**Who it is for**
- Feed, flour and building-material plants that still lift sacks off pallets by hand.
- We build to order, mostly one machine per customer, about 60 a year.

**What it is**
- A floor-standing, four-axis column robot that takes single sacks off a pallet and carries them to a hopper or another pallet. Its gripper is included.

**Work**
- Sacks of 10 to 50 kg, woven and porous. Most are emptied at once, so small holes are acceptable.
- 150 sacks an hour.
- Pallets of 1,200 × 1,400 mm, stacked to 1,600 mm above the floor.
- Sack centres up to 1.9 m from the robot's axis, at stations spread round 270°.
- Sacks laid at any angle, for crossed layers.

**Limits**
- Halls have 3.3 m clear height.
- Base within 850 mm square.
- Under 850 kg, so that a 1 t hoist can place it.
- Dusty air. Bearings, guides and drives must last in it.

**Safety**
- The robot works inside a fence, with a category 1 stop to IEC 60204-1.
- If power or supply air fails, the arm must not sink and the sack must stay held.

**Connections**
- 380 V three-phase, 6.5 kW; compressed air at 0.6 to 0.8 MPa.
- The control cabinet stands outside the fence and is a separate job.
- Tool face to ISO 9409-1-100-6-M8, because some customers bring their own gripper.

**Cost and making**
- Aim: 18,000 euros to build, without the cabinet.
- Our trade is steel fabrication and machining. There is no money for moulds or casting patterns, and only one mill takes long welded parts.

---

## What the sacks ask of the arm

I allow 25 kg for the gripper, so the wrist carries 75 kg. A forearm of 35 kg and a carriage with upper arm of 74 kg bring the lifted mass to 184 kg. These masses are estimates. The lift ramps at 3 m/s² and stops at 4 m/s², so in a stop everything weighs 1.41 times as much.

At 150 sacks an hour, each cycle has 24 s. That allows modest speeds: 60°/s in slew, 500 mm/s in lift, 90°/s at the elbow and 180°/s at the wrist.

## Four choices that shape the machine

| Question | Taken | Rejected, and why |
|---|---|---|
| Reaching 1.9 m | Two folding links, 1,200 + 950 mm | A straight sliding beam needs about 1 m of stroke and sticks out behind the column |
| Lifting | Two roller chains and a counterweight | A 32 mm ball screw of 10 mm lead must turn at 3,000 rpm, and at over 2 m long it whips near 1,000 |
| Slewing | Toothed ring with an open middle | A solid reducer under the column blocks the straight way for cables |
| Gripping | Two rows of swinging needles | Suction leaks through woven sacks; forks need a gap under the sack |

The forearm swings under the upper arm and turns 145° either way. Both links move horizontally, so of the four axis drives gravity loads only the lift's.

## Keeping a long arm level

The upper arm is a 140 × 100 × 6 tube and the forearm an 80 × 80 × 5 tube. At the end of the root haunch, 1.73 m from the wrist, 110 kg × 13.8 × 1.73 gives 2.6 kN m. Over a section modulus of 103,000 mm³ that is about 25 MPa. The forearm tube is stressed more: at most 1,225 N m, worked below, over 33,500 mm³ is about 37 MPa. Stiffness matters more: a 50 kg sack bends the two tubes by about 0.8 mm at the wrist.

Four size 35 blocks carry the carriage, in rows 208 mm apart. The stop moment of about 3.1 kN m puts 15 kN on each row, or 7.5 kN on a block. 

## What each axis needs and gets

| Axis | Needed | Available |
|---|---|---|
| Slew | About 550 kg m² (estimate) to 60°/s in 0.6 s: 960 N m | 1,100 N m rated, limited to 1,800 |
| Lift | In a stop on the way down, 116 kg × 9.81 + 252 kg × 4 = 2,150 N, or 109 N m at the sprockets | 3,900 N rated; 210 N m in the worm gearbox |
| Elbow | About 90 kg m² (estimate) in 0.7 s: 200 N m | 2.4 N m × 121 × 0.8 = 232 N m |
| Wrist | About 4.3 kg m² in 0.3 s: 45 N m | 1.27 N m × 80 × 0.7 = 71 N m |

At the slew limit the 90 mm pinion pushes with 352 / 0.045 / cos 20° = 8.3 kN. The spring brake alone makes it push harder, with 16 × 28 / 0.045 / cos 20° = 10.6 kN. The gearbox shaft is chosen for 12 kN. The elbow reducer's own bearings carry the forearm: (75 × 0.95 + 35 × 0.5) × 13.8 = 1,225 N m, against 1,666 in the catalogue for this size.

## A counterweight inside the column

Nine steel weights balance about half of the empty arm. More would help, but at the bottom of its travel the stack's tie rods are only 74 mm above the column's foot, and an overrun to the buffer takes 60 of that. The stack runs on two bright bars and stays 9.5 mm off the tube, so the tube's tolerances do not matter.

Either 10B chain can hold the whole load: 184 × 13.8 = 2.5 kN, against 22 kN breaking force. A sprung tension bolt on each chain drops towards a switch when the chain goes slack.

## Holding a sack without air

Ten needles enter upright and swing inward through 90° until they lie level, so weight cannot draw the sack off. Each 50 mm cylinder gives at least 42 N m at 0.6 MPa. Half a 50 kg sack hanging at the needle tips asks 250 N × 0.1125 m = 28 N m, or 40 in a stop, and about 42 when the spring brake alone stops the lift. Level needles are held by the full bore, with 0.6 × 1,963 × 0.04 = 47 N m, and a load spread along them asks only 250 × 0.0625 × 1.5 = 23. A piloted check valve in each jaw cylinder's rear port traps the air when the supply fails. On the valve island it would leave the hose between them, and a burst there would release one needle row. Air to the front port opens the valve again through a short pilot line. In a stop the front port is vented, so a closing jaw can run on to level. The gate stays locked until the needles are upright, and a held sack is set down first; if air cannot return, the sack is propped and the valves are vented by hand. A pressed pad strips the sack off.

## Making it without moulds

The cost aim decides this: stock tube and cut plate, welded, and machined mainly at the seats.

| Pieces | Material | Process and what it asks |
|---|---|---|
| Base, column and arm plates | S235 | Laser or plasma; seats faced after welding |
| Elbow and forearm housings | S235 | Laser and four bends; two equal halves per housing |
| Pinion | 42CrMo4 | Turned, hobbed, hardened |
| Lift shaft, chain anchors, tool flange | C45 | Turned, then milled and drilled |
| Elbow stop pin | S355 | Sawn bright bar |
| Motor adapters, gripper frame | 6061 | Turned, sawn or cut, then milled or drilled |
| Needle bars, needles, levers | Stainless 303, 420, 304 | Turned; turned and hardened; laser-cut and ground |
| Cable duct | PVC | Sawn trunking |

Column and turntable are bolted together, and so are arm and carriage. The turntable and the blocks' seats can then be machined without a long weldment attached. The column's 2,240 mm rail pads and the seats on upper arm and forearm still need the one long mill; its hours for 60 machines a year are yet to be worked out. At these two joints the welded face is relieved in the middle and faced on lands, so bolting does not warp its partner.

Slewing ring, reducers, servos, rails, chains, cylinders and valves are bought.

## Cables through three turning joints

Sixteen lines rise on the slew axis with 1,160 mm free between clamps. The 165° either way is 142° per metre. They enter a duct on the column's side; nine continue through a drag chain to the carriage and arm, and those for the wrist and gripper loop over the elbow. The gripper's hose hangs in a loop that allows one full wrist turn.

## Putting it together and reaching it later

1. The base takes the ring. The column, with rails and turntable, is hoisted on.
2. The slew gearbox goes in from above with its pinion, and comes out the same way.
3. The counterweight is lowered in on its chains. Carriage with arm and lift head follow, and the chains are laid over the sprockets and linked to the carriage.
4. Elbow drive, forearm, wrist and bench-tested gripper come next, and the cables beyond the column last.

Two hatches in the column's rear reach the loom bracket and the chain ends.

## Check against the brief

| Target | Verdict |
|---|---|
| 50 kg sacks | Met in the drives worked above, and in the arm tubes against yield, with 37 of 235 MPa; weld fatigue to be worked out, and ratings of slewing ring, rail blocks and wrist bearing to be confirmed, before release |
| 10 kg sacks | To be tested: upright needles reach 100 mm below their bars and may pierce the sack beneath; if they do, the needles must be shorter |
| 150 an hour | Met into a hopper: two full lifts 7.1 s, two 270° slews 10.2 s, gripper 2.3 s; 19.6 s of 24. Met from pallet to pallet over whole stacks: the four lifts average 1,900 − (200 + 1,600) / 2 = 1,000 mm and take 4 × (1.0 / 0.5 + 0.5 / 3) = 8.7 s; 8.7 + 10.2 + 2.3 = 21.2 s. A single sack that goes from low to low over a full stack can take 14.3 + 10.2 + 2.3 = 26.8 s; a run of these misses the 24 s, and stays open until the buyer rules it out or the lift is made faster |
| 1.9 m reach, 270° | Met: 2.15 m, 330° |
| 1,600 mm stack | Met: needle bars travel from 200 to 1,900 mm above the floor |
| Any sack angle | Met: one full wrist turn |
| 3.3 m height | Met: 3.0 m |
| Base 850 mm square | Met: 670 mm plate, 684 over the sockets |
| Under 850 kg | Estimated at 750 kg, but not shown: the pieces' masses must be added up |
| Supply 6.5 kW | Met: 3.7 kW at the joints with all four axes at rated load and full speed, which leaves 2.8 for losses and controls |
| Air 0.6 to 0.8 MPa | Met: jaw torque is worked at 0.6 |
| Tool face | Met: six M8 on a 100 mm circle, 63 mm pilot, 8 mm dowel |
| Category 1 stop | Provided for; stopping times to be tested |
| Arm stays up | Met: the lift brake holds 10 × 20 / 0.0507 = 3.9 kN, twice the arm and sack without counterweight |
| Sack stays held | Met for lost supply and for a burst hose, as the check valves sit in the jaw cylinders' rear ports; leakage and a spring-brake stop with 50 kg to be tested |
| Dust | To be tested: bellows cover the rails above the carriage, but below it they are bare and rely on the blocks' seals; should these wear, scrapers or a roll-up cover must be added |
| 18,000 euros | Not costed; stock tube, cut plate, chains and the absence of moulds serve it, but bought parts and shop hours have still to be priced |

The drag chain's 55 mm bend radius is tight, at 7.9 diameters of its thickest cable. It keeps the loop close to the column, but stays open: the 10 mm air hose has only 5.5 diameters, and the makers' limits for cables and hose must allow these bends, or the chain needs a larger radius.

design.py (build123d, millimetres) builds the pieces and their assembly, and ends with product, the parts list, where each made piece names the folder of its shop programs. Its other words: bodies: what moves as one, the first standing still; joins: how the copies of a body hold; joints: a tree, each at 0 in the pose drawn; holds_by: the pair that keeps a setting, or hand, or load; stops: copies that meet at the end of a range; loops: pins that close a linkage; couples: gears, screws, belts and cables; springs: their two ends; cables: drawn only; order: each copy with the way it comes from, and how far; show: about six seconds of the product at work; stands: false if it is held, hung or bolted down; mounted: what a wall, door or bench holds; slings: cloth or cord fast to two bodies; yearly: how many are made in a year; spec: the ratings, loads, sizes and flows of such a product; drives: what moves each axis; tools: tool points with their payload; unit: two parts of one bought reducer or screw; tolerances: datums, sizes and fits that matter, by piece. Part 1 of 5:

FILE: design.py
"""Four-axis column robot with a needle gripper for sacks of up to 50 kg."""

from functools import cache
from math import acos, cos, degrees, pi, radians, sin, tan

from build123d import *


UPPER_ARM, FOREARM = 1200, 950
SLEW, ELBOW, WRIST = -13, 90, -77
LIFT_DOWN, LIFT_UP = 705, 995  # stroke 1,700
SWITCH_BEYOND, RUN_OUT = 15, 45  # from the end of the stroke to its switch, and on to its buffer; a stop from full speed takes 36
LIFT_STOPS = (-LIFT_DOWN - SWITCH_BEYOND - RUN_OUT, LIFT_UP + SWITCH_BEYOND + RUN_OUT)
SLEW_SWING, ELBOW_SWING, WRIST_SWING = 165, 145, 180  # each way from the middle

# Shop allowances
FIT = 0.05  # pilots are this much under their seats
LEAD_IN = 0.5
SLIP, PRESS_FIT = 0.02, 0.03  # a dowel's two holes are this much over and under it
SEAT_STOCK, SEAT_T = 20, 19  # plates with one milled face
FACING, RELIEF = 2, 1.5  # a welded plate that is bolted on is faced on two lands after welding, and relieved between them
PITCH = {3: 0.5, 4: 0.7, 5: 0.8, 6: 1, 8: 1.25, 10: 1.5, 12: 1.75, 16: 2}
CORE = {3: 2.5, 4: 3.3, 5: 4.2, 6: 5, 8: 6.8, 10: 8.5, 12: 10.2}
THREAD = {4: 9, 5: 11, 6: 16, 8: 20, 10: 22, 12: 24}  # depth of a blind thread
CLEAR = {3: 3.4, 4: 4.5, 5: 5.5, 6: 6.6, 8: 9, 10: 11, 12: 13.5, 16: 17.5}
SINK_D, SINK = {8: 15, 12: 20}, {8: 9, 12: 13}  # counterbores in the thick plates

X, Y, Z = Vector(1, 0, 0), Vector(0, 1, 0), Vector(0, 0, 1)
ABOVE, BELOW = (Align.CENTER, Align.CENTER, Align.MIN), (Align.CENTER, Align.CENTER, Align.MAX)
CUT = Mode.SUBTRACT


def polar(r, angle):
    return r * cos(radians(angle)), r * sin(radians(angle))


def circle(d, count, start=0):
    return [polar(d / 2, start + 360 * k / count) for k in range(count)]


def grid(xs, ys):
    return [(x, y) for x in xs for y in ys]


def both(size, middle=0):
    return middle - size, middle + size


def on_top(z, points=((0, 0),)):
    return [Pos(x, y, z) for x, y in points]


def under(z, points=((0, 0),)):
    return [Pos(x, y, z) * Rot(180, 0, 0) for x, y in points]


def stand(origin, z_dir, x_dir=None):
    return Plane(Vector(origin), x_dir=x_dir, z_dir=z_dir).location


def facing(way, points):
    return [stand(point, way) for point in points]


# Base
FOOT, FOOT_T = 670, 12
BOX, WALL_T, WALL_H = 630, 8, 241
HAND_HOLE, HAND_HOLE_Z = 100, 138
DECK, DECK_T, DECK_HOLE = 650, 20, 400
DECK_Z = FOOT_T + WALL_H
BASE_H = DECK_Z + DECK_T
BOX_IN = BOX / 2 - WALL_T
ANCHOR_D, ANCHORS = 18, grid(both(70), both(265)) + grid(both(265), both(70))  # M16 floor anchors, two behind each hand hole
RIB_TOP, RIB_FOOT, RIB_AT, SNIPE = 90, 60, 150, 12
WINDOW, SOCKET_PLATE, SOCKET_T = (200, 110), (270, 150), 5
SOCKET_PLATE_HOLES = grid(both(120), both(55))
SOCKETS, SOCKET_CUT, SOCKET_HOLES = [(-25, 27), (-25, -27)], (86, 35), grid(both(51.5), both(16))  # housing size 16B
AIR_INLET, AIR_INLET_D = (70, 25), 20
DUMP_AT, DUMP_BODY, DUMP_FOOT, DUMP_SCREWS, DUMP_PORT_Z = (170, 110), (44, 44, 70), (74, 74, 4), [(-29, -29), (29, 29)], 18
PORT_D, PORT_PITCH, PORT_DEPTH, FITTING_STUD = 13.157, 1.337, 12, 8  # G1/4, ISO 228
EARTH_BAR, EARTH_BAR_AT, EARTH_STUDS = (64, 15, 3), (65, -8), grid((-24, -8, 8, 24), [0])  # a stud for each conductor
EARTH_NUT, TAG_T, TAG_L, TAG_BARREL, LOCK_WASHER = 4.7, 1, 18, 5.5, (5.3, 10, 0.6)  # ring terminals M5
FOOT_EARTH, TABLE_EARTH, ARM_EARTHS, FOREARM_EARTH = (200, 45), (-95, -185), grid((-540, -740), [-30]), (-520, -22)
CLIP_W, CLIP_T, CLIP_TAB = 12, 1.5, 8
LOOM_D, LOOM_BEND, LOOM_HOLE, GROMMET_LIP = 32, 75, 50, 3  # sixteen lines fill its clips
LOOM_EAR, LOOM_RISE = LOOM_D / 2 + CLIP_TAB, LOOM_D / 2 + CLIP_T
BRIDGE_LINE, BRIDGE_W, BRIDGE_T = [(-70, 0), (-LOOM_RISE, 0), (-LOOM_RISE, 155)], 70, 5
BRIDGE_SCREWS, BRIDGE_CLIPS, FLOOR_CLIP = grid([-52], both(20)), (113, 143), (105, LOOM_EAR)
STOP_POST_T, STOP_POST_FOOT, STOP_POST_W, STOP_POST_NECK, STOP_POST_H = 40, 76, 40, 75, 128
STOP_POST_R, STOP_POST_ANGLE = 347, 144
SENSOR_POST, SENSOR_POST_R, SENSOR_POST_ANGLE, HOME_Z = (8, 20, 125), 393, 128, 100  # stands clear of the striker's buffers
SENSOR, SENSOR_SCREWS, SENSOR_SINK = (32, 20, 8), grid(both(8), [0]), 3
SHIM_T = 2  # 1 to 3, chosen at assembly for a gap of 4 to the target
(GLAND_AT, *TOOLING_HOLES), GLAND, TOOLING_D = circle(700, 4, 124), 16, 8  # the home sensor's lead; the other three hold the deck on the mill

# Slewing ring 616 x 56 with inner teeth, and its drive
MODULE, RING_TEETH, PINION_TEETH, BACKLASH, ROOT_FILLET = 5, 92, 18, 0.2, 2.5
RING_D, RACE_D, RING_H, RACE_H, RING_TIP_D = 616, 544, 56, 46, 452
INNER_BOLTS, OUTER_BOLTS, RING_SINK = circle(505, 20), circle(590, 20, 9), 13
REGISTER, DECK_REGISTER, TABLE_REGISTER = 2, RACE_D - 2 + 2 * FIT, (RACE_D - 4, RING_D + 2 * FIT)  # recesses that centre the two races
RING_Z = BASE_H - REGISTER
PINION_X = MODULE * (RING_TEETH - PINION_TEETH) / 2
PINION_W, PINION_L, PINION_HUB, PINION_BORE, PINION_SINK_D, PINION_SINK = 38, 82, 66, 40, 52, 8
PINION_KEY, PINION_KEYWAY = 12, 23.3  # DIN 6885
WASHER_D, WASHER_T = 50, PINION_SINK  # flush with the pinion, which runs over the deck
PLANET_RATIO, PLANET_D, PLANET_L, PLANET_PILOT, PLANET_COLLAR, PLANET_SHAFT = 28, 142, 156, 130, 5, 78
PLANET_BOLTS, PINION_HOLE = circle(165, 4, 45), 110  # the gearbox lifts out with its pinion on
DRIVE_PLATE, DRIVE_PLATE_T = ((-72, 80), both(92)), 12
DRIVE_SCREWS, DRIVE_DOWEL, FRAME_DOWEL = grid(both(55), both(80)), [(0, -80)], 10  # the plate swings about its dowel to set the backlash
ACCESS_D, ACCESS_HOLES = 25, [INNER_BOLTS[4], INNER_BOLTS[6]]  # each screw of the inner race comes under one as the column slews
GEAR_GUARD_D, GEAR_GUARD_T, SPACERS, SPACER_L, SPACER_STUD = DECK_HOLE - 10, 3, circle(340, 3, 60), 70, 10
TEETH_NIPPLE = polar(229, 54)  # drops grease on the ring's teeth

# Turntable and column
TABLE_D, TABLE_T, TABLE_Z = 640, 25, RING_Z + RING_H - REGISTER
TABLE_TOP = TABLE_Z + TABLE_T
GUARD_T, GUARD_H, GUARD_Z, GUARD_ARC = 1.5, 62, 280, 179.5
GUARD_SCREW_Z, GUARD_SCREWS, NIPPLE_Z, NIPPLE_HOLE = 334, (-72, -36, 36, 72), 308, 20
STRIKER, STRIKER_TIP, STRIKER_ANGLE = (151, 35, 50), 375, 38  # behind the column
STRIKER_HOLES, STRIKER_DOWELS, STRIKER_DOWEL = (258, 278), (238, 298), 16
SLEW_BUFFER = (50, 40, 10, 12)  # diameter, height, thread and stud; takes 300 J in 20 of squeeze, at 43 kN
SLEW_RANGE = both(SLEW_SWING, STOP_POST_ANGLE - 180 - STRIKER_ANGLE - SLEW)
COLUMN_X, COLUMN_Y, COLUMN_T, COLUMN_R, COLUMN_L = 300, 250, 8, 16, 2377
FRONT = -190
BACK, SIDE, COLUMN_MID = FRONT + COLUMN_X, COLUMN_Y / 2, FRONT + COLUMN_X / 2
COLUMN_FOOT_T, FOOT_WINDOW, FOOT_LAND, WING_Y = 23, (-50, 66, 70), 85, (95, 119)  # a bolted foot lets the turntable be machined alone
COLUMN_Z = TABLE_TOP + COLUMN_FOOT_T
FOOT_SCREWS, FOOT_DOWELS = grid((-163, -80, 0, 84), both(98)) + [(-122, -98), (42, 98)], [(-122, 98), (42, -98)]
COLLAR_Z, PLATE_T, OVERHANG = COLUMN_Z + COLUMN_L, 12, 20
HEAD_Z = COLLAR_Z + PLATE_T
HEAD_TOP = HEAD_Z + PLATE_T
HEAD_SCREWS = grid((-165, -30, 105), both(SIDE + 11))
GUSSET_L, GUSSET_H, GUSSET_R, GUSSET_Y, GUSSET_WINDOW = 160, 135, 45, 105, (16, 15, 112, 75)
WING_SCREWS, WING_THREAD = grid((BACK + 50, BACK + 125), both(GUSSET_Y)), 11  # under the gussets
TOE_L, TOE_H, TOE_X, TOE_W = 55, 39, -166, 20
LUG_L, LUG_H, LUG_HOLE, LUG_AT = 60, 80, 30, (-56, 1910)

# Profile rails of size 35, with low square blocks
RAIL_Y, RAIL_Z, RAIL_W, RAIL_H, RAIL_PITCH, RAIL_HOLES, RAIL_SINK = 90, 360, 34, 29, 80, 28, 12
RAIL_L = RAIL_PITCH * RAIL_HOLES
RAIL_SCREWS = [(RAIL_PITCH * (k + 0.5), 0) for k in range(RAIL_HOLES)]
PAD_W, PAD_STOCK, PAD_T, PAD_SHOULDER, PAD_EDGE = 45, 20, 13, 17, 20  # the stock covers the tube's bow, and the rail lies against the shoulder
BLOCK_W, BLOCK_L, BLOCK_H, BLOCK_HOLES = 70, 112, 48, grid(both(25), both(25))

# Carriage and upper arm
CARRIAGE_W, CARRIAGE_Z, CARRIAGE_H, CARRIAGE_STOCK, CARRIAGE_T = 278, 1146, 334, 25, 24
LAND, LAND_LEDGE, LAND_R = (BLOCK_W / 2 - RAIL_Y, RAIL_Y - BLOCK_W / 2 - 1), 5, 8  # between the blocks' seats; those of one rail lie against it
CARRIAGE_BACK = FRONT - PAD_T - BLOCK_H
CARRIAGE_FACE = CARRIAGE_BACK - SEAT_T
LAND_FACE = CARRIAGE_FACE + CARRIAGE_T
SHELF_Z = CARRIAGE_Z + CARRIAGE_H
SHELF_TOP, SHELF_BACK, SHELF_NOTCH = SHELF_Z + PLATE_T, FRONT - 6, (-236, 29)
BLOCKS = grid(both(RAIL_Y), (CARRIAGE_Z + BLOCK_L / 2, SHELF_Z - 70))
BLOCK_SCREWS = [(y + a, z + b) for y, z in BLOCKS for a, b in BLOCK_HOLES]
ARM_W, ARM_H, ARM_T, ARM_R, ARM_Z = 100, 140, 6, 9, 1403
ARM_TOP, ARM_BOTTOM = ARM_Z + ARM_H / 2, ARM_Z - ARM_H / 2
HAUNCH_L, HAUNCH_TOE, HAUNCH_H, HAUNCH_R, HAUNCH_W = 133, 50, 129, 8, ARM_W - 2 * ARM_R
HAUNCH_LINE = [(0, 0.5 - HAUNCH_H), (HAUNCH_TOE, 0.5 - HAUNCH_H), (HAUNCH_L - 3, -4)]
ROOT_RIB_L, ROOT_RIB_W, ROOT_RIB_Z = 88, 50, BLOCKS[1][1]
ROOT_T, ROOT_MARGIN, ROOT_WING, ROOT_LAND = 18, 6, 13, 12  # a bolted root plate lets the blocks' seats be machined without the arm
ARM_ROOT = CARRIAGE_FACE - ROOT_T
ROOT_SCREWS, ROOT_DOWELS = grid(both(24), (1232, 1300, 1360, 1420, 1452)), grid([0], (1245, 1436))
VENT_D, VENTS = 8, grid([0], (ARM_Z, ARM_BOTTOM - HAUNCH_H / 2))  # let arm and haunch breathe while they are welded shut
BUFFER_D, BUFFER_H, BUFFER_STUD = 30, 30, 10
LOW_BUFFER, HIGH_BUFFER = (CARRIAGE_BACK - SEAT_T / 2, 0), (FRONT - 22, -28)
STOP_LUG, STOP_LUG_Z = (40, 50), SHELF_TOP + LIFT_STOPS[1] + BUFFER_H
BELLOWS_FRONT, BELLOWS_BACK, BELLOWS_W, PLEAT, PLEATS = -262, -200, 276, 23, 44
FRAME_W, FRAME_T, FRAME_SCREWS = 21, 5, grid((-236, -208), both(131))

# Lift drive: worm gearbox of size 75, chains 10B-1
WORM_RATIO, WORM_AXIS_H, WORM_CENTRES, WORM_BOX, WORM_HUB, WORM_FLANGE = 20, 86, 75, (172, 112, 205), 120, 142
SHAFT_X, SHAFT_Z, WORM_Y = -162, HEAD_TOP + WORM_AXIS_H, -62
WORM_FEET = grid(both(60), both(45))
CHAIN_PITCH, ROLLER_D, SPROCKET_TEETH, SPROCKET_L, TOOTH_W, SPROCKET_HUB = 15.875, 10.16, 20, 30, 9, 75
CHAIN_R = CHAIN_PITCH / 2 / sin(pi / SPROCKET_TEETH)
CHAIN_Y = (10, 10 + SPROCKET_L)
CHAIN_FRONT, CHAIN_REAR, CHAIN_MID = SHAFT_X - CHAIN_R, SHAFT_X + CHAIN_R, sum(CHAIN_Y) / 2
CHAIN_SLOT = (26, 60)
SHAFT_Y = WORM_Y - WORM_HUB / 2  # the lift shaft is measured from this end of the hollow wheel
WHEEL_SEAT, COLLAR_D, SPROCKET_SEAT, JOURNAL = 28, 36, 30, 25
SPROCKET_AT = CHAIN_Y[0] - TOOTH_W / 2 - SHAFT_Y
SHAFT_START, JOURNAL_AT, SHAFT_L, SHAFT_CENTRE = 1, 199, 248, 11
KEY_W, KEY_H, KEY_DEPTH, KEY_L = 8, 7, 4, 56  # DIN 6885 A
KEYS = [(WORM_HUB / 2, WHEEL_SEAT), (SPROCKET_AT + SPROCKET_L, SPROCKET_SEAT)]
CAP_D, CAP_T = 56, 8
UNIT_D, UNIT_FLANGE, UNIT_H, UNIT_EAR, UNIT_HOLE, UNIT_BOLTS = 68, 13, 27, 15.5, 16, grid([0], both(49.5))  # UCFL205; its bolts leave it 2 of float
INSERT_D, INSERT_Z, INSERT_L, INSERT_SCREW = 34, 1.7, 34.1, 30.8
PEDESTAL_W, PEDESTAL_T, PEDESTAL_R, PEDESTAL_TOP, PEDESTAL_FOOT, PEDESTAL_SCREWS = 130, 20, 36, 66, 18, both(52)
PEDESTAL_Y, PEDESTAL_BORE = 68, 36
KEEPER_GAP, KEEPER_T, KEEPER_W, KEEPER_FOOT = 61, 3, 48, 24  # 3 clear of the chains, which must rise 8 to jump a tooth
KEEPER_LINE = [(-KEEPER_GAP - KEEPER_FOOT, 0), (-KEEPER_GAP, 0), (-KEEPER_GAP, WORM_AXIS_H + KEEPER_GAP), (-2, WORM_AXIS_H + KEEPER_GAP)]
KEEPER_SCREWS = grid([-KEEPER_GAP - 16], both(14))
ANCHOR_BAR, ANCHOR_L, ANCHOR_THREAD, TONGUE, TONGUE_L, ANCHOR_GAP = 18, 54, 27, 13, 18, 20
CHAIN_PIN, CHAIN_PIN_EDGE = 5.2, 7.5  # for the pin of a connecting link
LINK_PIN, LINK_H, LINK_T, LINK_GAP = 5.08, 13.7, 1.6, 13.5  # ISO 606 10B-1
FRONT_RUN, REAR_RUN, ANCHOR_PIN = 81, 54, ANCHOR_L - CHAIN_PIN_EDGE  # pitches from the sprockets down to the anchors' pins
CHAIN_LINKS = FRONT_RUN + SPROCKET_TEETH // 2 + REAR_RUN - 2  # in each chain, between its two connecting links
FRONT_ANCHOR, REAR_ANCHOR = (SHAFT_Z - run * CHAIN_PITCH - ANCHOR_PIN for run in (FRONT_RUN, REAR_RUN))
# Each tension bolt hangs the carriage on a seat that the load holds against the shelf. When its chain goes slack, a spring draws the bolt's head down to a switch.
SPRING_WIRE, SPRING_D, SPRING_COILS, SPRING_FREE, SPRING_L = 3, 23, 7, 61, 40  # 14.7 N/mm and 309 N; the empty arm pulls 660 N on each chain
SPRING_SLEEVE, SPRING_FLANGE, SPRING_FLANGE_T, SPRING_BORE, TAKE_UP = 15, 26, 4, 10.5, 6
TENSION_L, TENSION_HEAD, TENSION_Z = 110, 6.4, SHELF_Z - SPRING_L - SPRING_FLANGE_T
SLACK_D, SLACK_L, SLACK_GAP, SLACK_NUT = 12, 35, 7, 6  # the switches open at a gap of 4, which is 265 N in the chain
SLACK_Z = TENSION_Z - TENSION_HEAD - SLACK_GAP
SLACK_LINE, SLACK_W, SLACK_T, SLACK_FLOOR, SLACK_SCREWS = [(46, 0), (0, 0), (0, -37)], 54, 3, 1405, grid(both(19), [-27])  # their bracket
LIMIT_Y, LIMIT_GAP = -28, 4  # the limit switches stand between the rails, and read the carriage
FLAG_X, FLAG_W, FLAG_H, FLAG_T = FRONT - SHIM_T - SENSOR[2] - LIMIT_GAP, 36, 60, 3  # with the shelf's edge, the flag covers them all the way to the buffers
FLAG_LINE, FLAG_SCREWS = [(0, -FLAG_H), (0, 0), (-28, 0)], grid([-19], both(10))
LIMIT_Z = (SHELF_Z - FLAG_H - LIFT_DOWN - SWITCH_BEYOND, SHELF_TOP + LIFT_UP + SWITCH_BEYOND)
WEIGHT, WEIGHT_T, WEIGHTS, SHOE_T = (120, 165), 50, 9, 15  # 9.5 or more clear of the tube's walls
GUIDE_D, GUIDE_L, GUIDES = 20, HEAD_TOP - 2 - TABLE_TOP, [(35, -45), (-35, 45)]  # the counterweight runs on two bars, and nowhere touches the tube
GUIDE_SOCKET, GUIDE_LEAD_IN, SHOE_BORE, WEIGHT_BORE = 20.5, 2, 21, 24
STACK_H = WEIGHTS * WEIGHT_T + 2 * SHOE_T
SHOE_Z = (WEIGHT_T, STACK_H - WEIGHT_T - SHOE_T)
STACK_TOP = REAR_ANCHOR - ANCHOR_GAP
STACK_Z = STACK_TOP - STACK_H
WEIGHT_Z = [k * WEIGHT_T + SHOE_T * ((k > 0) + (k == WEIGHTS - 1)) for k in range(WEIGHTS)]  # the nuts bear on steel at both ends
TIES = grid([0], both(SPROCKET_L / 2))
HATCH, HATCH_COVER, HATCH_T, HATCH_SCREWS, HATCH_Z = 125, 160, 5, circle(144, 4, 45), (1450, 2656)  # in the rear wall, for the loom's bracket and the chains' ends

# Cable ways
DUCT_W, DUCT_H, DUCT_T, DUCT_X, DUCT_Z, DUCT_L = 50, 39, 2, -5, 420, 2268
DUCT_SCREWS = [59 + 430 * k for k in range(6)]
DUCT_CLIP_D, DUCT_SCREW_X = 18, -12  # each of the duct's screws holds a clip
LOOM_SLOT, LOOM_SLOT_R, LOOM_SLOT_Z, TRIM_T = (40, 100), 15, 1480, 1.5  # from the column into the back of the duct
HOLDER_LINE, HOLDER_Z, HOLDER_H, HOLDER_T = [(0, LOOM_RISE), (BACK - COLUMN_T, LOOM_RISE), (BACK - COLUMN_T, 70)], 1345, 50, 5  # the loom's bracket
HOLDER_SCREWS, HOLDER_CLIPS = grid([52], both(13)), both(15)
DUCT_EXIT, DUCT_EXIT_Z, LID_T, LID_LEG, BARB, LID_GRIP = (28, 72), 1685, 1.5, 7, 0.6, 0.2
DRAG_W, DRAG_H, DRAG_WALL, DRAG_R, DRAG_PITCH, DRAG_X = 60, 20, 1.5, 55, 35, -97  # 7.9 diameters of the thickest cable
SEPARATORS, SEPARATOR_T = (-20, 1, 17), 1  # between leads, encoder cables, motor cables and hose
DRAG_FIXED, DRAG_MOVING, DRAG_BEND, DRAG_LIFT, DRAG_TONGUE, DRAG_SCREWS = 1500, 1325, 841, 3, 30, both(19)
DRAG_Y = -SIDE - DRAG_LIFT - DRAG_H / 2 - DRAG_R
BRACKET_T, BRACKET_R, BRACKET_Z, BRACKET_H, BRACKET_TAB = 3, 3, 1379, 55, (64, 72)
BRACKET_Y = DRAG_Y - DRAG_R - DRAG_H / 2 - DRAG_LIFT
BRACKET_LINE = [(DRAG_X + BRACKET_TAB[0] / 2, BRACKET_Y), (CARRIAGE_FACE, BRACKET_Y), (CARRIAGE_FACE, -123)]
BRACKET_SCREWS = grid([-131], (BRACKET_Z + 12, BRACKET_Z + BRACKET_H - 12))
CLIP_D, LEAD_D, TWIN_D, HOSE_CLIP_D = 22, 4, 6, 16  # they grip the arm's nine lines; one lead; two leads of 3; the gripper's hose of 10 and its cable of 6
CLIP_EAR, CLIP_RISE = CLIP_D / 2 + CLIP_TAB, CLIP_D / 2 + CLIP_T
BRACKET_LOOM_Z = 1400
FIXED_CLIP, MOVING_CLIP = (DRAG_X - CLIP_EAR, 1630), (-190, BRACKET_LOOM_Z + CLIP_EAR)  # strain relief at the two ends of the drag chain
LEAD_EAR, LEAD_RISE = LEAD_D / 2 + CLIP_TAB, LEAD_D / 2 + CLIP_T
LEAD_Y, LEAD_CLIPS, TOP_LEAD_CLIP, TWIN_CLIP = -59, (400, 660, 2540, 2705), (-100, 2730), (-100, 1331)
ARM_CLIPS, FOREARM_CLIPS = (-420, -660, -900), (-400, -620)
ARM_POST_X, ARM_POST_H, ELBOW_POST_X, ELBOW_POST_H, WRIST_POST_X, WRIST_POST_H = 135, 200, -230, 360, -795, 265
POST_W, POST_CLIP = 20, 45  # the clip's screw is this far from the top
LOW_CLIP, TOP_CLIP_ANGLE = 65, 15  # the wrist post has a clip near its foot, and one on its top

# Elbow: cycloidal reducer of size 40
ELBOW_LINE = [(166, 0), (166, 58), (64, 115), (-64, 115), (-130, 45), (-130, 0)]
ELBOW_Z, ELBOW_H, ELBOW_T, ELBOW_R, ELBOW_ROOF_T, ELBOW_MOUTH = 1325, 152, 5, 6, 6, 196
ELBOW_TOP, ELBOW_SEAT = ELBOW_Z + ELBOW_H, ELBOW_Z + SEAT_T
ARM_L = UPPER_ARM - ELBOW_LINE[0][0] + ARM_ROOT
ELBOW_LID, ELBOW_LID_SCREWS, LID_SHEET = [(109, 0), (109, 62), (64, 112), (-64, 112), (-109, 62), (-109, 0)], grid(both(60), both(96)), 2
CYCLO_RATIO, CYCLO_D, CYCLO_PILOT, CYCLO_FLANGE, CYCLO_SPIGOT, CYCLO_FACE = 121, 190, 160, 24, 15, 25
CYCLO_BOLTS, CYCLO_OUT_BOLTS, CYCLO_OUT_PILOT = circle(175, 16, 15), circle(110, 6), 60
HUB_DOWEL, SPOT_MARGIN = [polar(55, 30)], 2  # a reducer's seat is spot-faced this much wider than its flange
MASTER_D, ELBOW_MASTER, WRIST_MASTER = 6 + SLIP, polar(87.5, 26.25), (78, 0)  # a setting pin passes through both links in the middle of each range
STOP_PIN, STOP_PIN_X, STOP_DROP = 40, 205, 78
STOP_SLEEVE, STOP_SLEEVE_BORE, STOP_SLEEVE_H, STOP_WASHER = 140, 39.5, 60, (13, 60, 3)  # the forearm's tube meets the sleeve at 147.5 degrees either way
ELBOW_ADAPTER = dict(recess=CYCLO_SPIGOT + 2, flange=27, neck=110, height=124, seal=(30, 47, 7), bore=40, room=60)
GREASE_PLUGS = circle(136, 2, 90)  # M8 x 1, one to fill and one to drain
CENTRE_PLUG, CENTRE_PLUG_L = 12, 10  # M12 x 1.5, closes the way to the screw that holds a reducer's input on its motor
ELBOW_MOTOR_Z = ELBOW_SEAT + CYCLO_FLANGE + ELBOW_ADAPTER["height"]

# Forearm and wrist: strain wave unit of size 32
FORE_LINE = [(90, 0), (90, 48), (35, 90), (-35, 90), (-90, 32), (-90, 0)]
FORE_H, FORE_T, FORE_R, FORE_ROOF_T, FORE_MOUTH = 96, 4, 5, 8, 142
FORE_TOP = ELBOW_SEAT - CYCLO_FACE
FORE_Z = FORE_TOP - FORE_H
TUBE, TUBE_T, TUBE_R, TUBE_Z = 80, 5, 8, 1275
TUBE_L, TUBE_TOP = FOREARM - 2 * FORE_LINE[0][0], TUBE_Z + TUBE / 2
FORE_LID_SCREWS = grid(both(28), both(75))
HUB_FLOOR_T, HUB_ACCESS, HUB_COVER_INSET = 15, 24, 9  # floor and hub plate lie level with the tube's flanges, and take their force
HUB_FLOOR_Z = TUBE_Z - TUBE / 2 + TUBE_T - HUB_FLOOR_T
WAVE_RATIO, WAVE_D, WAVE_PILOT, WAVE_FLANGE, WAVE_SPIGOT_D, WAVE_SPIGOT, WAVE_FACE = 80, 138, 113, 36, 100, 10, 9
WAVE_BOLTS, WAVE_OUT_BOLTS, WAVE_OUT_PILOT = circle(125, 8, 22.5), circle(46, 6, 30), 26
FLANGE_DOWEL, FLANGE_DOWEL_D = [(-23, 0)], 6
WRIST_SEAT = FORE_Z + SEAT_T
WRIST_ADAPTER = dict(recess=WAVE_SPIGOT + 1, flange=20, neck=90, height=46, seal=(25, 35, 7), bore=30, room=36)
WRIST_MOTOR_Z = WRIST_SEAT + WAVE_FLANGE + WRIST_ADAPTER["height"]
TOOL_D, TOOL_T, TOOL_NECK, TOOL_H, TOOL_SINK, TOOL_SINK_D = 125, 11, 80, 23, 14, 14.5
TOOL_BOLTS, TOOL_PILOT, TOOL_RECESS, TOOL_DOWEL, DOWEL_D = circle(100, 6), 63, 5, [(0, 50)], 8  # ISO 9409-1-100-6-M8
TOOL_Z = WRIST_SEAT - WAVE_FACE - TOOL_H

# Servo motors: frame, body, encoder cover, flange, pilot, bolt circle, screw, shaft, key, the two sockets, and the thread in the shaft's end
SLEW_SERVO = dict(frame=130, body=200, cover=36, flange=12, pilot=110, circle=145, screw=8, shaft=(22, 55), key=6, plug=23, sockets=[(-22, 150), (22, 170)], outlet=-Z)
LIFT_SERVO = dict(SLEW_SERVO, cover=56, sockets=[(0, 32), (0, 180)], outlet=-Y)
ELBOW_SERVO = dict(frame=80, body=175, cover=20, flange=8, pilot=70, circle=90, screw=6, shaft=(19, 35), key=6, plug=17, sockets=[(-13, 150), (13, 158)], outlet=-Z, end=6)
WRIST_SERVO = dict(frame=60, body=140, cover=13, flange=7, pilot=50, circle=70, screw=5, shaft=(14, 30), key=5, plug=12, sockets=[(-10, 122), (10, 126)], outlet=-Z, end=5)
MOTOR_PILOT, MOTOR_RECESS, PLUG_THREAD, SEAL_SHOULDER = 3, 4, 8, 6

# Gripper
TOOL_PLATE, TOOL_PLATE_T, TOOL_PLATE_RECESS, PILOT_BORE = (280, 150), 12, 4, 50
GRIP_DECK, GRIP_DECK_T, GRIP_DECK_TOP = (420, 300), 12, 1030
GRIP_DECK_Z = GRIP_DECK_TOP - GRIP_DECK_T
PILLAR, PILLAR_L = 25, TOOL_Z - TOOL_PLATE_T - GRIP_DECK_TOP
PILLARS = grid(both((TOOL_PLATE[0] - PILLAR) / 2), both((TOOL_PLATE[1] - PILLAR) / 2))
TOP_RAIL, TOP_RAIL_SCREWS = (TOOL_PLATE[0] - 2 * PILLAR - 1, 15, 15), both(85)
TOP_RAIL_Y = (TOOL_PLATE[1] - TOP_RAIL[1]) / 2
LEG_W, LEG_T, LEG_SCREWS, BAR_Z, BAR_BEARING, LEG_SHOULDER = 40, 20, both(11), 905, (15, 28, 7), 24  # 6902
LEG_X, BAR_Y, LEG_H = GRIP_DECK[0] / 2 - LEG_T, (GRIP_DECK[1] - LEG_W) / 2, GRIP_DECK_Z - BAR_Z
LEG_SEAT = BAR_BEARING[1] + 0.01  # the outer ring slides; only the inner one is pressed
LEG_TIE, LEG_TIE_Z = (15, 2 * BAR_Y - LEG_W, 15), 40  # keeps a pair of legs from splaying
COVER_L, COVER_W, COVER_T, COVER_SCREWS = 92, 36, 3, grid([0], (24, 60))
SIDE_RAIL, SIDE_RAIL_SCREWS = (2 * LEG_X - 1, 12, 25), (-160, 0, 160)
SIDE_RAIL_Y = (GRIP_DECK[1] - SIDE_RAIL[1]) / 2
BAR_AF, BAR_SHOULDER, BAR_STEP, BAR_JOURNAL = 25, 18, 3, 9
NEEDLES, NEEDLE_D, NEEDLE_L, NEEDLE_POINT, NEEDLE_STUD = [88 * k for k in range(-2, 3)], 10, 100, 28, 35
NEEDLE_SEAT, NEEDLE_THREAD, NEEDLE_AF, NEEDLE_FLATS = 16, 12, 8, (-66, -58)  # the full shank stands in the bar, and takes the bending there
RAM_BORE, RAM_STROKE, RAM_BODY, RAM_ROD, RAM_TAIL, RAM_L, RAM_PINS, FORK, FORK_L = 50, 80, 64, 16, 27, 125, 215, 24, 48  # ISO 21287
CLEVIS_W, CLEVIS_SLOT, CLEVIS_FLOOR = 60, 32.3, 16  # ISO 15552 MP2, bore 50
RAM_TILT, RAM_PORTS = 8, (RAM_TAIL + 9, RAM_TAIL + RAM_L - 9)
JAW_SWING = 90  # from upright to level, so that the sack's weight cannot draw it off the needles
LEVER_X, LEVER_T, LEVER_HUB, LEVER_EYE, LEVER_RELIEF, PIN_D = -132, 11.8, 24, 12, 6.5, 12
LEVER_STOCK, FORK_SLOT = 12, 12.2  # levers are ground to enter the forks
LEVER_L, LEVER_AIM = RAM_STROKE / 2 / sin(radians(JAW_SWING / 2)), 90 - JAW_SWING / 2 + RAM_TILT
LEVER_PIN = polar(LEVER_L, LEVER_AIM)
PIVOT_Y, PIVOT_Z = (bar + lever + ram for bar, lever, ram in zip((-BAR_Y, BAR_Z), LEVER_PIN, polar(RAM_PINS, RAM_TILT)))
HANGER, HANGER_SCREWS = (32, 25), both(8)
HOSE_X, HOSE_HOLE = -58, 26
GRIP_CLIP = (125, 30)  # under the tool plate, where the lines pass below the forearm
PRESS_BODY, PRESS_RODS, PRESS_STROKE, PRESS_Z = (54, 104, 161), grid([0], both(34)), 125, 941  # the pad ends 3 beyond the needles' points
PRESS_WINDOW, PRESS_BLOCK, PRESS_BLOCK_SCREWS = (PRESS_BODY[0] + 2, PRESS_BODY[1] + 4), (15, 100, 30), both(10)
PRESS_SCREWS, PRESS_SCREW_Z = both(42), GRIP_DECK_Z - PRESS_BLOCK[2] / 2
PAD, PAD_THICK, PAD_Z, PAD_NOTCH, PAD_SCREWS = (370, 226), 6, 914, (20, 12), grid(both(14), both(20))  # reaches to 12 from the needles
PRESS_PLATE, PRESS_PLATE_Z = (44, 100, 12), PAD_Z + PAD_THICK - PRESS_Z
ISLAND, ISLAND_X, ISLAND_SCREWS, VALVES, VALVE_PORTS = (130, 84, 22), 140, grid(both(55), both(20)), (-28, 0, 28), (-50, -28)
ISLAND_TOP, ISLAND_INPUTS, INPUT_PAIR, ISLAND_PLUG, ISLAND_FEED = 62, -5, both(6), (35, 0), (-45, 11)
THROTTLE, THROTTLE_PAIR, THROTTLE_Z, VALVE_END = (8, 10), both(6), 35, -60  # two knobs on each valve's end set its cylinder's speed out and back
BLEED, BLEED_X = (40, 24, 40), 182  # lies against the island's side
REGULATOR_AT, REGULATOR_H, REGULATOR_PORTS = (-121, 0), 150, (112, 88)


# Features that the pieces share
def outline(*corners):
    """A face through corners (x, y), rounded where a radius follows."""
    points, runs = [Vector(c[:2]) for c in corners], []
    for k, (corner, p) in enumerate(zip(corners, points)):
        r = corner[2] if len(corner) > 2 else 0
        a, b = (points[k - 1] - p).normalized(), (points[(k + 1) % len(points)] - p).normalized()
        half = radians(a.get_angle(b)) / 2
        runs.append([p + a * (r / tan(half)), p + (a + b).normalized() * (r / sin(half) - r), p + b * (r / tan(half))] if r else [p])
    edges = []
    for run, after in zip(runs, runs[1:] + runs[:1]):
        edges += [Edge.make_three_point_arc(*run)] if len(run) == 3 else []
        edges += [Edge.make_line(run[-1], after[0])] if (run[-1] - after[0]).length > 1e-6 else []
    return Face(Wire(edges))


def beside(line, distance):
    """The corners of a line that runs to the left of this one."""
    normals = [Z.cross(Vector(b) - Vector(a)).normalized() for a, b in zip(line, line[1:])]
    shifts = [(m + n) * (distance / (1 + m.dot(n))) for m, n in zip(normals[:1] + normals, normals + normals[-1:])]
    return [(x + s.X, y + s.Y) for (x, y), s in zip(line, shifts)]


def bent(line, t, r):
    """The section of a sheet that lies to the left of a line, with bends of inner radius r."""
    left = [(Vector(b) - Vector(a)).cross(Vector(c) - Vector(b)).Z > 0 for a, b, c in zip(line, line[1:], line[2:])]
    near, far = [0, *(r + t * turn for turn in left), 0], [0, *(r + t * (not turn) for turn in left), 0]
    return outline(*[(*p, q) for p, q in zip(line, near)], *[(*p, q) for p, q in zip(beside(line, t), far)][::-1])


def housing_plan(line, inset, r):
    """The outline of a plate that lies inside two shells bent along this line."""
    half = beside(line, inset)[1:-1]
    return outline(*[(x, y, r) for x, y in half], *[(x, -y, r) for x, y in half[::-1]])


def turned(*profile, mode=Mode.ADD):
    """Revolves corners (diameter, z) about z."""
    revolve(Plane.XZ * outline(*[(d / 2, z) for d, z in profile]), Axis.Z, mode=mode)


def block(xs, ys, zs, mode=Mode.ADD):
    with Locations((min(xs), min(ys), min(zs))):
        Box(*(abs(b - a) for a, b in (xs, ys, zs)), align=Align.MIN, mode=mode)


def bosses(d, height, places):
    with Locations(*places):
        Cylinder(d / 2, height, align=ABOVE)


def holes(d, depth, places):
    with Locations(*places):
        Cylinder(d / 2, depth, align=BELOW, mode=CUT)


def blind_threads(m, depth, places):
    """Tapped holes, drilled three pitches deeper, with the drill's point."""
    floor = depth + 3 * PITCH[m]
    holes(m, depth, places)
    holes(CORE[m], floor, places)
    with Locations(*[place * Pos(0, 0, -floor) for place in places]):
        Cone(0, CORE[m] / 2, CORE[m] / 2 / tan(radians(59)), align=BELOW, mode=CUT)


def lead_in(d, places, size=LEAD_IN):
    with Locations(*places):
        Cone(d / 2, d / 2 + size, size, align=BELOW, mode=CUT)


def countersinks(m, depth, places):
    """For ISO 10642 heads."""
    holes(CLEAR[m], depth, places)
    lead_in(CLEAR[m], places, (2.24 * m - CLEAR[m]) / 2)


def counterbores(m, depth, places):
    holes(CLEAR[m], depth, places)
    holes(SINK_D[m], SINK[m], places)


def shifted(points, dx, dy=0):
    return [(x + dx, y + dy) for x, y in points]


def opposite(points):
    return [(-x, -y) for x, y in points]


def hexagon(af, z, height):
    with BuildSketch(Plane.XY.offset(z)) as section:
        RegularPolygon(af / 2, 6, major_radius=False)
    return Solid.extrude(section.sketch.face(), Z * height)


def involute(teeth, root_d, tip_d, thinning):
    """The outline of a spur wheel of 20 degrees, with a tooth on +x."""
    pitch_r, rolled = MODULE * teeth / 2, lambda a: tan(a) - a
    base_r = pitch_r * cos(radians(20))
    half = lambda r: degrees((pi * MODULE / 2 - thinning) / (2 * pitch_r) + rolled(radians(20)) - rolled(acos(min(base_r / r, 1))))
    low, root, tip = max(base_r, root_d / 2), root_d / 2, tip_d / 2
    radii, edges = [low + (tip - low) * (k / 5) ** 1.5 for k in range(6)], []
    for k in range(teeth):
        mid, step = 360 * k / teeth, 360 / teeth
        for side in (-1, 1):
            edges.append(Edge.make_spline([Vector(polar(r, mid + side * half(r))) for r in radii]))
            edges += [Edge.make_line(polar(root, mid + side * half(low)), polar(low, mid + side * half(low)))] if low > root else []
        edges.append(Edge.make_three_point_arc(*[polar(tip, mid + side * half(tip)) for side in (-1, 0, 1)]))
        edges.append(Edge.make_three_point_arc(*[polar(root, mid + a) for a in (half(low), step / 2, step - half(low))]))
    return Face(Wire(edges))


# Base
def make_foot_plate():
    with BuildPart() as foot:
        with BuildSketch():
            RectangleRounded(FOOT, FOOT, 10)
        extrude(amount=FOOT_T)
        holes(ANCHOR_D, FOOT_T, on_top(FOOT_T, ANCHORS))
        holes(6, FOOT_T, on_top(FOOT_T, BRIDGE_SCREWS))
        holes(5, FOOT_T, on_top(FOOT_T, [FLOOR_CLIP, FOOT_EARTH] + shifted(DUMP_SCREWS, *DUMP_AT)))
    return foot.part


def make_base_wall():
    with BuildPart() as wall:
        block((-BOX / 2, BOX_IN), (0, WALL_H), (0, WALL_T))
        holes(HAND_HOLE, WALL_T, on_top(WALL_T, [(0, HAND_HOLE_Z)]))
    return wall.part


def make_socket_wall():
    with BuildPart() as wall:
        block((-BOX / 2, BOX_IN), (0, WALL_H), (0, WALL_T))
        with BuildSketch(), Locations((0, HAND_HOLE_Z)):
            RectangleRounded(*WINDOW, 8)
        extrude(amount=WALL_T, mode=CUT)
        holes(6, WALL_T, on_top(WALL_T, [(x, y + HAND_HOLE_Z) for x, y in SOCKET_PLATE_HOLES]))
    return wall.part


def make_base_rib():
    with BuildPart() as rib:
        with BuildSketch():
            add(outline((SNIPE, 0), (RIB_FOOT, 0), (RIB_TOP, WALL_H), (SNIPE, WALL_H), (0, WALL_H - SNIPE), (0, SNIPE)))
        extrude(amount=WALL_T)
    return rib.part


def make_base_deck():
    with BuildPart() as deck:
        with BuildSketch():
            RectangleRounded(DECK, DECK, 5)
            Circle(DECK_HOLE / 2, mode=CUT)
        extrude(amount=DECK_T)
        holes(DECK_REGISTER, REGISTER, on_top(DECK_T))
        lead_in(DECK_REGISTER, on_top(DECK_T))
        holes(12, DECK_T, on_top(DECK_T, INNER_BOLTS))
        holes(GLAND, DECK_T, on_top(DECK_T, [GLAND_AT]))
        holes(TOOLING_D, DECK_T, on_top(DECK_T, TOOLING_HOLES))
    return deck.part


def make_stop_post():
    """Stands just beyond both ends of the slew's range, and stops an overrun at full speed and load."""
    side = [(STOP_POST_FOOT / 2, 0), (STOP_POST_W / 2, STOP_POST_NECK), (STOP_POST_W / 2, STOP_POST_H)]
    with BuildPart() as post:
        with BuildSketch():
            add(outline(*side, *[(-x, y) for x, y in side[::-1]]))
        extrude(amount=STOP_POST_T)
    return post.part


def make_sensor_post():
    with BuildPart() as post:
        Box(*SENSOR_POST, align=ABOVE)
        holes(3, SENSOR_POST[0], facing(-X, [(-SENSOR_POST[0] / 2, 0, HOME_Z + z) for z, _ in SENSOR_SCREWS]))
    return post.part


def make_sensor_shim():
    with BuildPart() as shim:
        Box(*SENSOR[:2], SHIM_T, align=ABOVE)
        holes(CLEAR[3], SHIM_T, on_top(SHIM_T, SENSOR_SCREWS))
    return shim.part


def socket_screws():
    return [(x + a, y + b) for x, y in SOCKETS for a, b in SOCKET_HOLES]


def earth_studs():
    return shifted(EARTH_STUDS, *EARTH_BAR_AT)


def make_socket_plate():
    with BuildPart() as plate:
        with BuildSketch():
            RectangleRounded(*SOCKET_PLATE, 8)
            with Locations(*SOCKETS):
                RectangleRounded(*SOCKET_CUT, 3, mode=CUT)
        extrude(amount=SOCKET_T)
        holes(CLEAR[6], SOCKET_T, on_top(SOCKET_T, SOCKET_PLATE_HOLES))
        holes(CLEAR[5], SOCKET_T, on_top(SOCKET_T, earth_studs()))
        holes(AIR_INLET_D + 0.5, SOCKET_T, on_top(SOCKET_T, [AIR_INLET]))
        holes(4, SOCKET_T, on_top(SOCKET_T, socket_screws()))
    return plate.part


def make_earth_bar():
    with BuildPart() as bar:
        Box(*EARTH_BAR, align=ABOVE)
        holes(CLEAR[5], EARTH_BAR[2], on_top(EARTH_BAR[2], EARTH_STUDS))
    return bar.part


def make_cable_bridge():  # its two clips hold the loom's fixed end on the slew axis
    with BuildPart() as bridge:
        with BuildSketch():
            add(bent(BRIDGE_LINE, BRIDGE_T, BRIDGE_T))
        extrude(amount=BRIDGE_W / 2, both=True)
        holes(5, BRIDGE_T, facing(X, [(-LOOM_RISE, y, LOOM_EAR) for y in BRIDGE_CLIPS]))
        holes(CLEAR[6], BRIDGE_T, facing(-Y, [(x, 0, z) for x, z in BRIDGE_SCREWS]))
    return bridge.part


# Slew
def make_pinion():
    tip, root = MODULE * (PINION_TEETH + 2), MODULE * (PINION_TEETH - 2.5)
    with BuildPart() as pinion:
        with BuildSketch() as teeth:
            add(involute(PINION_TEETH, root, tip, BACKLASH))
            fillet(teeth.vertices().filter_by(lambda v: Vector(v).length < root / 2 + 0.1), ROOT_FILLET)
        extrude(amount=PINION_W)
        turned((0, 0), (PINION_HUB, 0), (PINION_HUB, PINION_L - 1), (PINION_HUB - 2, PINION_L), (0, PINION_L))
        holes(PINION_BORE, PINION_L, on_top(PINION_L))
        lead_in(PINION_BORE, on_top(PINION_L))
        holes(PINION_SINK_D, PINION_SINK, under(0))
        block((0, PINION_KEYWAY), both(PINION_KEY / 2), (0, PINION_L), CUT)
    return pinion.part


def make_pinion_washer():
    with BuildPart() as washer:
        Cylinder(WASHER_D / 2, WASHER_T, align=ABOVE)
        holes(CLEAR[16], WASHER_T, on_top(WASHER_T))
    return washer.part


def make_drive_plate():
    """Carries the slew's gearbox, and is screwed to the turntable from above."""
    t = DRIVE_PLATE_T
    with BuildPart() as plate:
        with BuildSketch():
            add(outline(*[(x, y, 6) for x, y in (grid(*DRIVE_PLATE)[k] for k in (0, 2, 3, 1))]))
        extrude(amount=t)
        holes(PLANET_PILOT, t, on_top(t))
        lead_in(PLANET_PILOT, on_top(t))
        countersinks(10, t, under(0, PLANET_BOLTS))
        holes(CLEAR[10], t, on_top(t, DRIVE_SCREWS))
        holes(FRAME_DOWEL + SLIP, t, on_top(t, DRIVE_DOWEL))
    return plate.part


def make_gear_guard():
    """Turns in the deck's opening, and keeps hands and loom out of the teeth."""
    with BuildPart() as guard:
        Cylinder(GEAR_GUARD_D / 2, GEAR_GUARD_T, align=ABOVE)
        holes(LOOM_HOLE, GEAR_GUARD_T, on_top(GEAR_GUARD_T))
        holes(CLEAR[6], GEAR_GUARD_T, on_top(GEAR_GUARD_T, SPACERS))
    return guard.part


def guard_screws(r, z):
    return [Rot(0, 0, a) * stand((r, 0, z), X) for a in GUARD_SCREWS]


def along_striker(radii):
    return [polar(r, STRIKER_ANGLE) for r in radii]


def guide_bars():
    return shifted(GUIDES, CHAIN_REAR, CHAIN_MID)

def make_turntable():
    inside, outside = TABLE_REGISTER
    with BuildPart() as table:
        Cylinder(TABLE_D / 2, TABLE_T, align=ABOVE)
        turned((inside, 0), (outside + 2 * LEAD_IN, 0), (outside, LEAD_IN), (outside, REGISTER), (inside, REGISTER), mode=CUT)
        holes(CLEAR[12], TABLE_T, on_top(TABLE_T, OUTER_BOLTS))
        holes(ACCESS_D, TABLE_T, on_top(TABLE_T, ACCESS_HOLES))
        holes(PINION_HOLE, TABLE_T, on_top(TABLE_T, [(PINION_X, 0)]))
        holes(10, TABLE_T, on_top(TABLE_T, shifted(DRIVE_SCREWS, PINION_X)))
        holes(FRAME_DOWEL - PRESS_FIT, TABLE_T, on_top(TABLE_T, shifted(DRIVE_DOWEL, PINION_X) + FOOT_DOWELS))
        counterbores(12, TABLE_T, under(0, FOOT_SCREWS))
        counterbores(8, TABLE_T, under(0, WING_SCREWS + guide_bars()))
        holes(LOOM_HOLE, TABLE_T, on_top(TABLE_T))
        holes(6, TABLE_T, on_top(TABLE_T, [TEETH_NIPPLE]))
        blind_threads(6, THREAD[6], under(0, SPACERS))
        blind_threads(5, THREAD[5], on_top(TABLE_T, [TABLE_EARTH]))
        blind_threads(8, BUFFER_STUD + 2, on_top(TABLE_T, [LOW_BUFFER]))
        holes(12, TABLE_T, on_top(TABLE_T, along_striker(STRIKER_HOLES)))
        holes(STRIKER_DOWEL - PRESS_FIT, TABLE_T, on_top(TABLE_T, along_striker(STRIKER_DOWELS)))
        blind_threads(5, THREAD[5], [Rot(0, 0, a) * s for a in (0, 180) for s in guard_screws(TABLE_D / 2, GUARD_SCREW_Z - TABLE_Z)])
    return table.part


def make_ring_guard():
    r = TABLE_D / 2
    with BuildPart() as guard:
        with BuildSketch(Plane.XZ.rotated((0, 0, -GUARD_ARC / 2))), Locations((r, 0)):
            Rectangle(GUARD_T, GUARD_H, align=Align.MIN)
        revolve(axis=Axis.Z, revolution_arc=GUARD_ARC)
        holes(CLEAR[5], 5, guard_screws(r + 3, GUARD_SCREW_Z - GUARD_Z))
        holes(NIPPLE_HOLE, 5, facing(X, [(r + 3, 0, NIPPLE_Z - GUARD_Z)]))
    return guard.part


def slew_buffers():
    return [stand((STOP_POST_R - STRIKER_TIP, side * STRIKER[1] / 2, STRIKER[2] / 2), Y * side) for side in (-1, 1)]


def make_striker():
    length, width, height = STRIKER
    with BuildPart() as striker:
        block((-length, 0), both(width / 2), (0, height))
        holes(CLEAR[12], height, on_top(height, shifted(grid(STRIKER_HOLES, [0]), -STRIKER_TIP)))
        holes(STRIKER_DOWEL + SLIP, height, on_top(height, shifted(grid(STRIKER_DOWELS, [0]), -STRIKER_TIP)))
        holes(SLEW_BUFFER[2], width, slew_buffers()[1:])
    return striker.part


# Column
def box_tube(w, h, t, r, length):
    with BuildSketch() as section:
        RectangleRounded(w, h, r)
        RectangleRounded(w - 2 * t, h - 2 * t, r - t, mode=CUT)
    extrude(section.sketch, length)


def duct_screws():
    return [(DUCT_SCREW_X, DUCT_Z + z) for z in DUCT_SCREWS]


def drag_screws(z):
    return [(DRAG_X + x, z + DRAG_TONGUE / 2) for x in DRAG_SCREWS]


def loom_slot(plane, depth, margin=0, mode=CUT):
    with BuildSketch(plane) as slot:
        RectangleRounded(*[size + 2 * margin for size in LOOM_SLOT], LOOM_SLOT_R + margin)
    extrude(slot.sketch, depth, dir=plane.z_dir, mode=mode)


def make_column_tube():
    front = lambda points: facing(-X, [(-COLUMN_X / 2, y, z - COLUMN_Z) for y, z in points])
    rear = lambda points: facing(X, [(COLUMN_X / 2, y, z - COLUMN_Z) for y, z in points])
    side = lambda points: facing(-Y, [(x - COLUMN_MID, -SIDE, z - COLUMN_Z) for x, z in points])
    with BuildPart() as tube:
        box_tube(COLUMN_X, COLUMN_Y, COLUMN_T, COLUMN_R, COLUMN_L)
        holes(5, COLUMN_T, side(duct_screws() + drag_screws(DRAG_FIXED) + [FIXED_CLIP, TOP_LEAD_CLIP]))
        loom_slot(Plane((DUCT_X - COLUMN_MID, -SIDE, LOOM_SLOT_Z - COLUMN_Z), X, Y), COLUMN_T)
        holes(HATCH, COLUMN_T, rear(grid([CHAIN_MID], HATCH_Z)))
        holes(5, COLUMN_T, rear([screw for z in HATCH_Z for screw in shifted(HATCH_SCREWS, CHAIN_MID, z)]))
        holes(CLEAR[6], COLUMN_T, rear(shifted(HOLDER_SCREWS, 0, HOLDER_Z)))
        holes(3, COLUMN_T, front([screw for z in LIMIT_Z for screw in shifted(SENSOR_SCREWS, LIMIT_Y, z)]))
        holes(5, COLUMN_T, front(grid([LEAD_Y + LEAD_EAR], LEAD_CLIPS)))
        holes(CLEAR[8], COLUMN_T, front([(y, RAIL_Z + z) for z, _ in RAIL_SCREWS for y in both(RAIL_Y)]))  # room for the tap under the pads
    return tube.part


def make_column_foot():
    """Lies flush under the tube, with a wing under each rear gusset and a toe under each foot gusset. It stands on two faced lands, under the tube's sides and the wings."""
    t, (x0, x1, y), toe = COLUMN_FOOT_T, FOOT_WINDOW, both(TOE_W / 2, TOE_X)
    side = [(FRONT, SIDE, 10), (toe[0], SIDE), (toe[0], SIDE + TOE_L), (toe[1], SIDE + TOE_L), (toe[1], SIDE), (BACK - 10, SIDE), (BACK, WING_Y[1]),
            (BACK + GUSSET_L, WING_Y[1]), (BACK + GUSSET_L, WING_Y[0]), (BACK, WING_Y[0])]
    with BuildPart() as foot:
        with BuildSketch():
            add(outline(*side, *[(c[0], -c[1], *c[2:]) for c in side[::-1]]))
            add(outline((x0, -y, 20), (x1, -y, 20), (x1, y, 20), (x0, y, 20)), mode=CUT)
        extrude(amount=t)
        for ys in (both(FOOT_LAND), (SIDE, SIDE + TOE_L), (-SIDE, -SIDE - TOE_L)):
            block((FRONT, BACK), ys, (0, RELIEF), CUT)
        holes(GUIDE_SOCKET, t, on_top(t, guide_bars()))
        holes(12, t, under(0, FOOT_SCREWS))
        blind_threads(8, WING_THREAD, under(0, WING_SCREWS))
        holes(FRAME_DOWEL + SLIP, t, under(0, FOOT_DOWELS))
    return foot.part


def make_hatch_cover():
    with BuildPart() as cover:
        Cylinder(HATCH_COVER / 2, HATCH_T, align=ABOVE)
        holes(CLEAR[5], HATCH_T, on_top(HATCH_T, HATCH_SCREWS))
    return cover.part


def make_loom_bracket():
    """Reaches from the rear wall to the slew axis; its two clips hold the loom's turning end."""
    with BuildPart() as bracket:
        with BuildSketch():
            add(bent(HOLDER_LINE, HOLDER_T, HOLDER_T))
        extrude(amount=HOLDER_H / 2, both=True)
        holes(5, HOLDER_T, facing(-Y, [(LOOM_EAR, LOOM_RISE, z) for z in HOLDER_CLIPS]))
        holes(6, HOLDER_T, facing(X, [(BACK - COLUMN_T, y, z) for y, z in HOLDER_SCREWS]))
    return bracket.part


def make_rail_pad():
    with BuildPart() as pad:
        block((0, RAIL_L), (-PAD_EDGE, PAD_W - PAD_EDGE), (0, PAD_SHOULDER))
        block((0, RAIL_L), (-PAD_EDGE, RAIL_W / 2), (PAD_T, PAD_SHOULDER), CUT)
        holes(8, PAD_T, on_top(PAD_T, RAIL_SCREWS))
    return pad.part


def make_rear_gusset():
    x0, y0, x1, y1 = GUSSET_WINDOW
    with BuildPart() as gusset:
        with BuildSketch():
            add(outline((SNIPE, 0), (GUSSET_L, 0), (GUSSET_L, GUSSET_H, GUSSET_R), (0, GUSSET_H), (0, SNIPE)))
            add(outline((x0, y0, 10), (x1, y0, 10), (x1, y1, 25), (x0, y1, 10)), mode=CUT)
        extrude(amount=COLUMN_T)
    return gusset.part


def make_foot_gusset():
    with BuildPart() as gusset:
        with BuildSketch():
            add(outline((SNIPE / 2, 0), (TOE_L, 0), (TOE_L, 4), (SNIPE, TOE_H), (0, TOE_H), (0, SNIPE / 2)))
        extrude(amount=COLUMN_T)
    return gusset.part


def make_lifting_lug():
    with BuildPart() as lug:
        with BuildSketch():
            add(outline((0, -LUG_H / 2), (LUG_L, -LUG_L / 2, 22), (LUG_L, LUG_L / 2, 22), (0, LUG_H / 2)))
        extrude(amount=PLATE_T)
        holes(LUG_HOLE, PLATE_T, on_top(PLATE_T, [(LUG_L / 2, 0)]))
    return lug.part


def make_stop_lug():
    length, width = STOP_LUG
    with BuildPart() as lug:
        with BuildSketch():
            add(outline((0, -width / 2), (0, width / 2), (-length, width / 2, 8), (-length, -width / 2, 8)))
        extrude(amount=PLATE_T)
        holes(8, PLATE_T, on_top(PLATE_T, [(HIGH_BUFFER[0] - FRONT, 0)]))
    return lug.part


def head_outline(front):
    return outline((front, -SIDE - OVERHANG, 5), (BACK + OVERHANG, -SIDE - OVERHANG, 10), (BACK + OVERHANG, SIDE + OVERHANG, 10), (front, SIDE + OVERHANG, 5))


def make_collar():
    with BuildPart() as collar:
        with BuildSketch():
            add(head_outline(FRONT - 4))
            with Locations((COLUMN_MID, 0)):
                RectangleRounded(COLUMN_X - 2 * COLUMN_T, COLUMN_Y - 2 * COLUMN_T, COLUMN_R - COLUMN_T, mode=CUT)
        extrude(amount=PLATE_T)
        holes(8, PLATE_T, on_top(PLATE_T, HEAD_SCREWS))
    return collar.part


# Lift
def worm_feet():
    return [(SHAFT_X + x, WORM_Y + y) for x, y in WORM_FEET]


def pedestal_screws():
    return [(SHAFT_X + x, PEDESTAL_Y + PEDESTAL_T / 2) for x in PEDESTAL_SCREWS]


def keeper_screws():
    return shifted(KEEPER_SCREWS + opposite(KEEPER_SCREWS), SHAFT_X, CHAIN_MID)


def make_head_plate():
    with BuildPart() as plate:
        with BuildSketch():
            add(head_outline(CARRIAGE_FACE))
            with Locations((CHAIN_FRONT, CHAIN_MID), (CHAIN_REAR, CHAIN_MID)):
                RectangleRounded(*CHAIN_SLOT, 6, mode=CUT)
        extrude(amount=PLATE_T)
        holes(CLEAR[8], PLATE_T, on_top(PLATE_T, HEAD_SCREWS))
        holes(5, PLATE_T, on_top(PLATE_T, keeper_screws()))
        holes(CLEAR[10], PLATE_T, on_top(PLATE_T, worm_feet()))
        holes(10, PLATE_T, on_top(PLATE_T, pedestal_screws()))
        holes(CLEAR[4], PLATE_T, on_top(PLATE_T, FRAME_SCREWS))
        holes(GUIDE_SOCKET, PLATE_T, under(0, guide_bars()))
        lead_in(GUIDE_SOCKET, under(0, guide_bars()), GUIDE_LEAD_IN)
    return plate.part
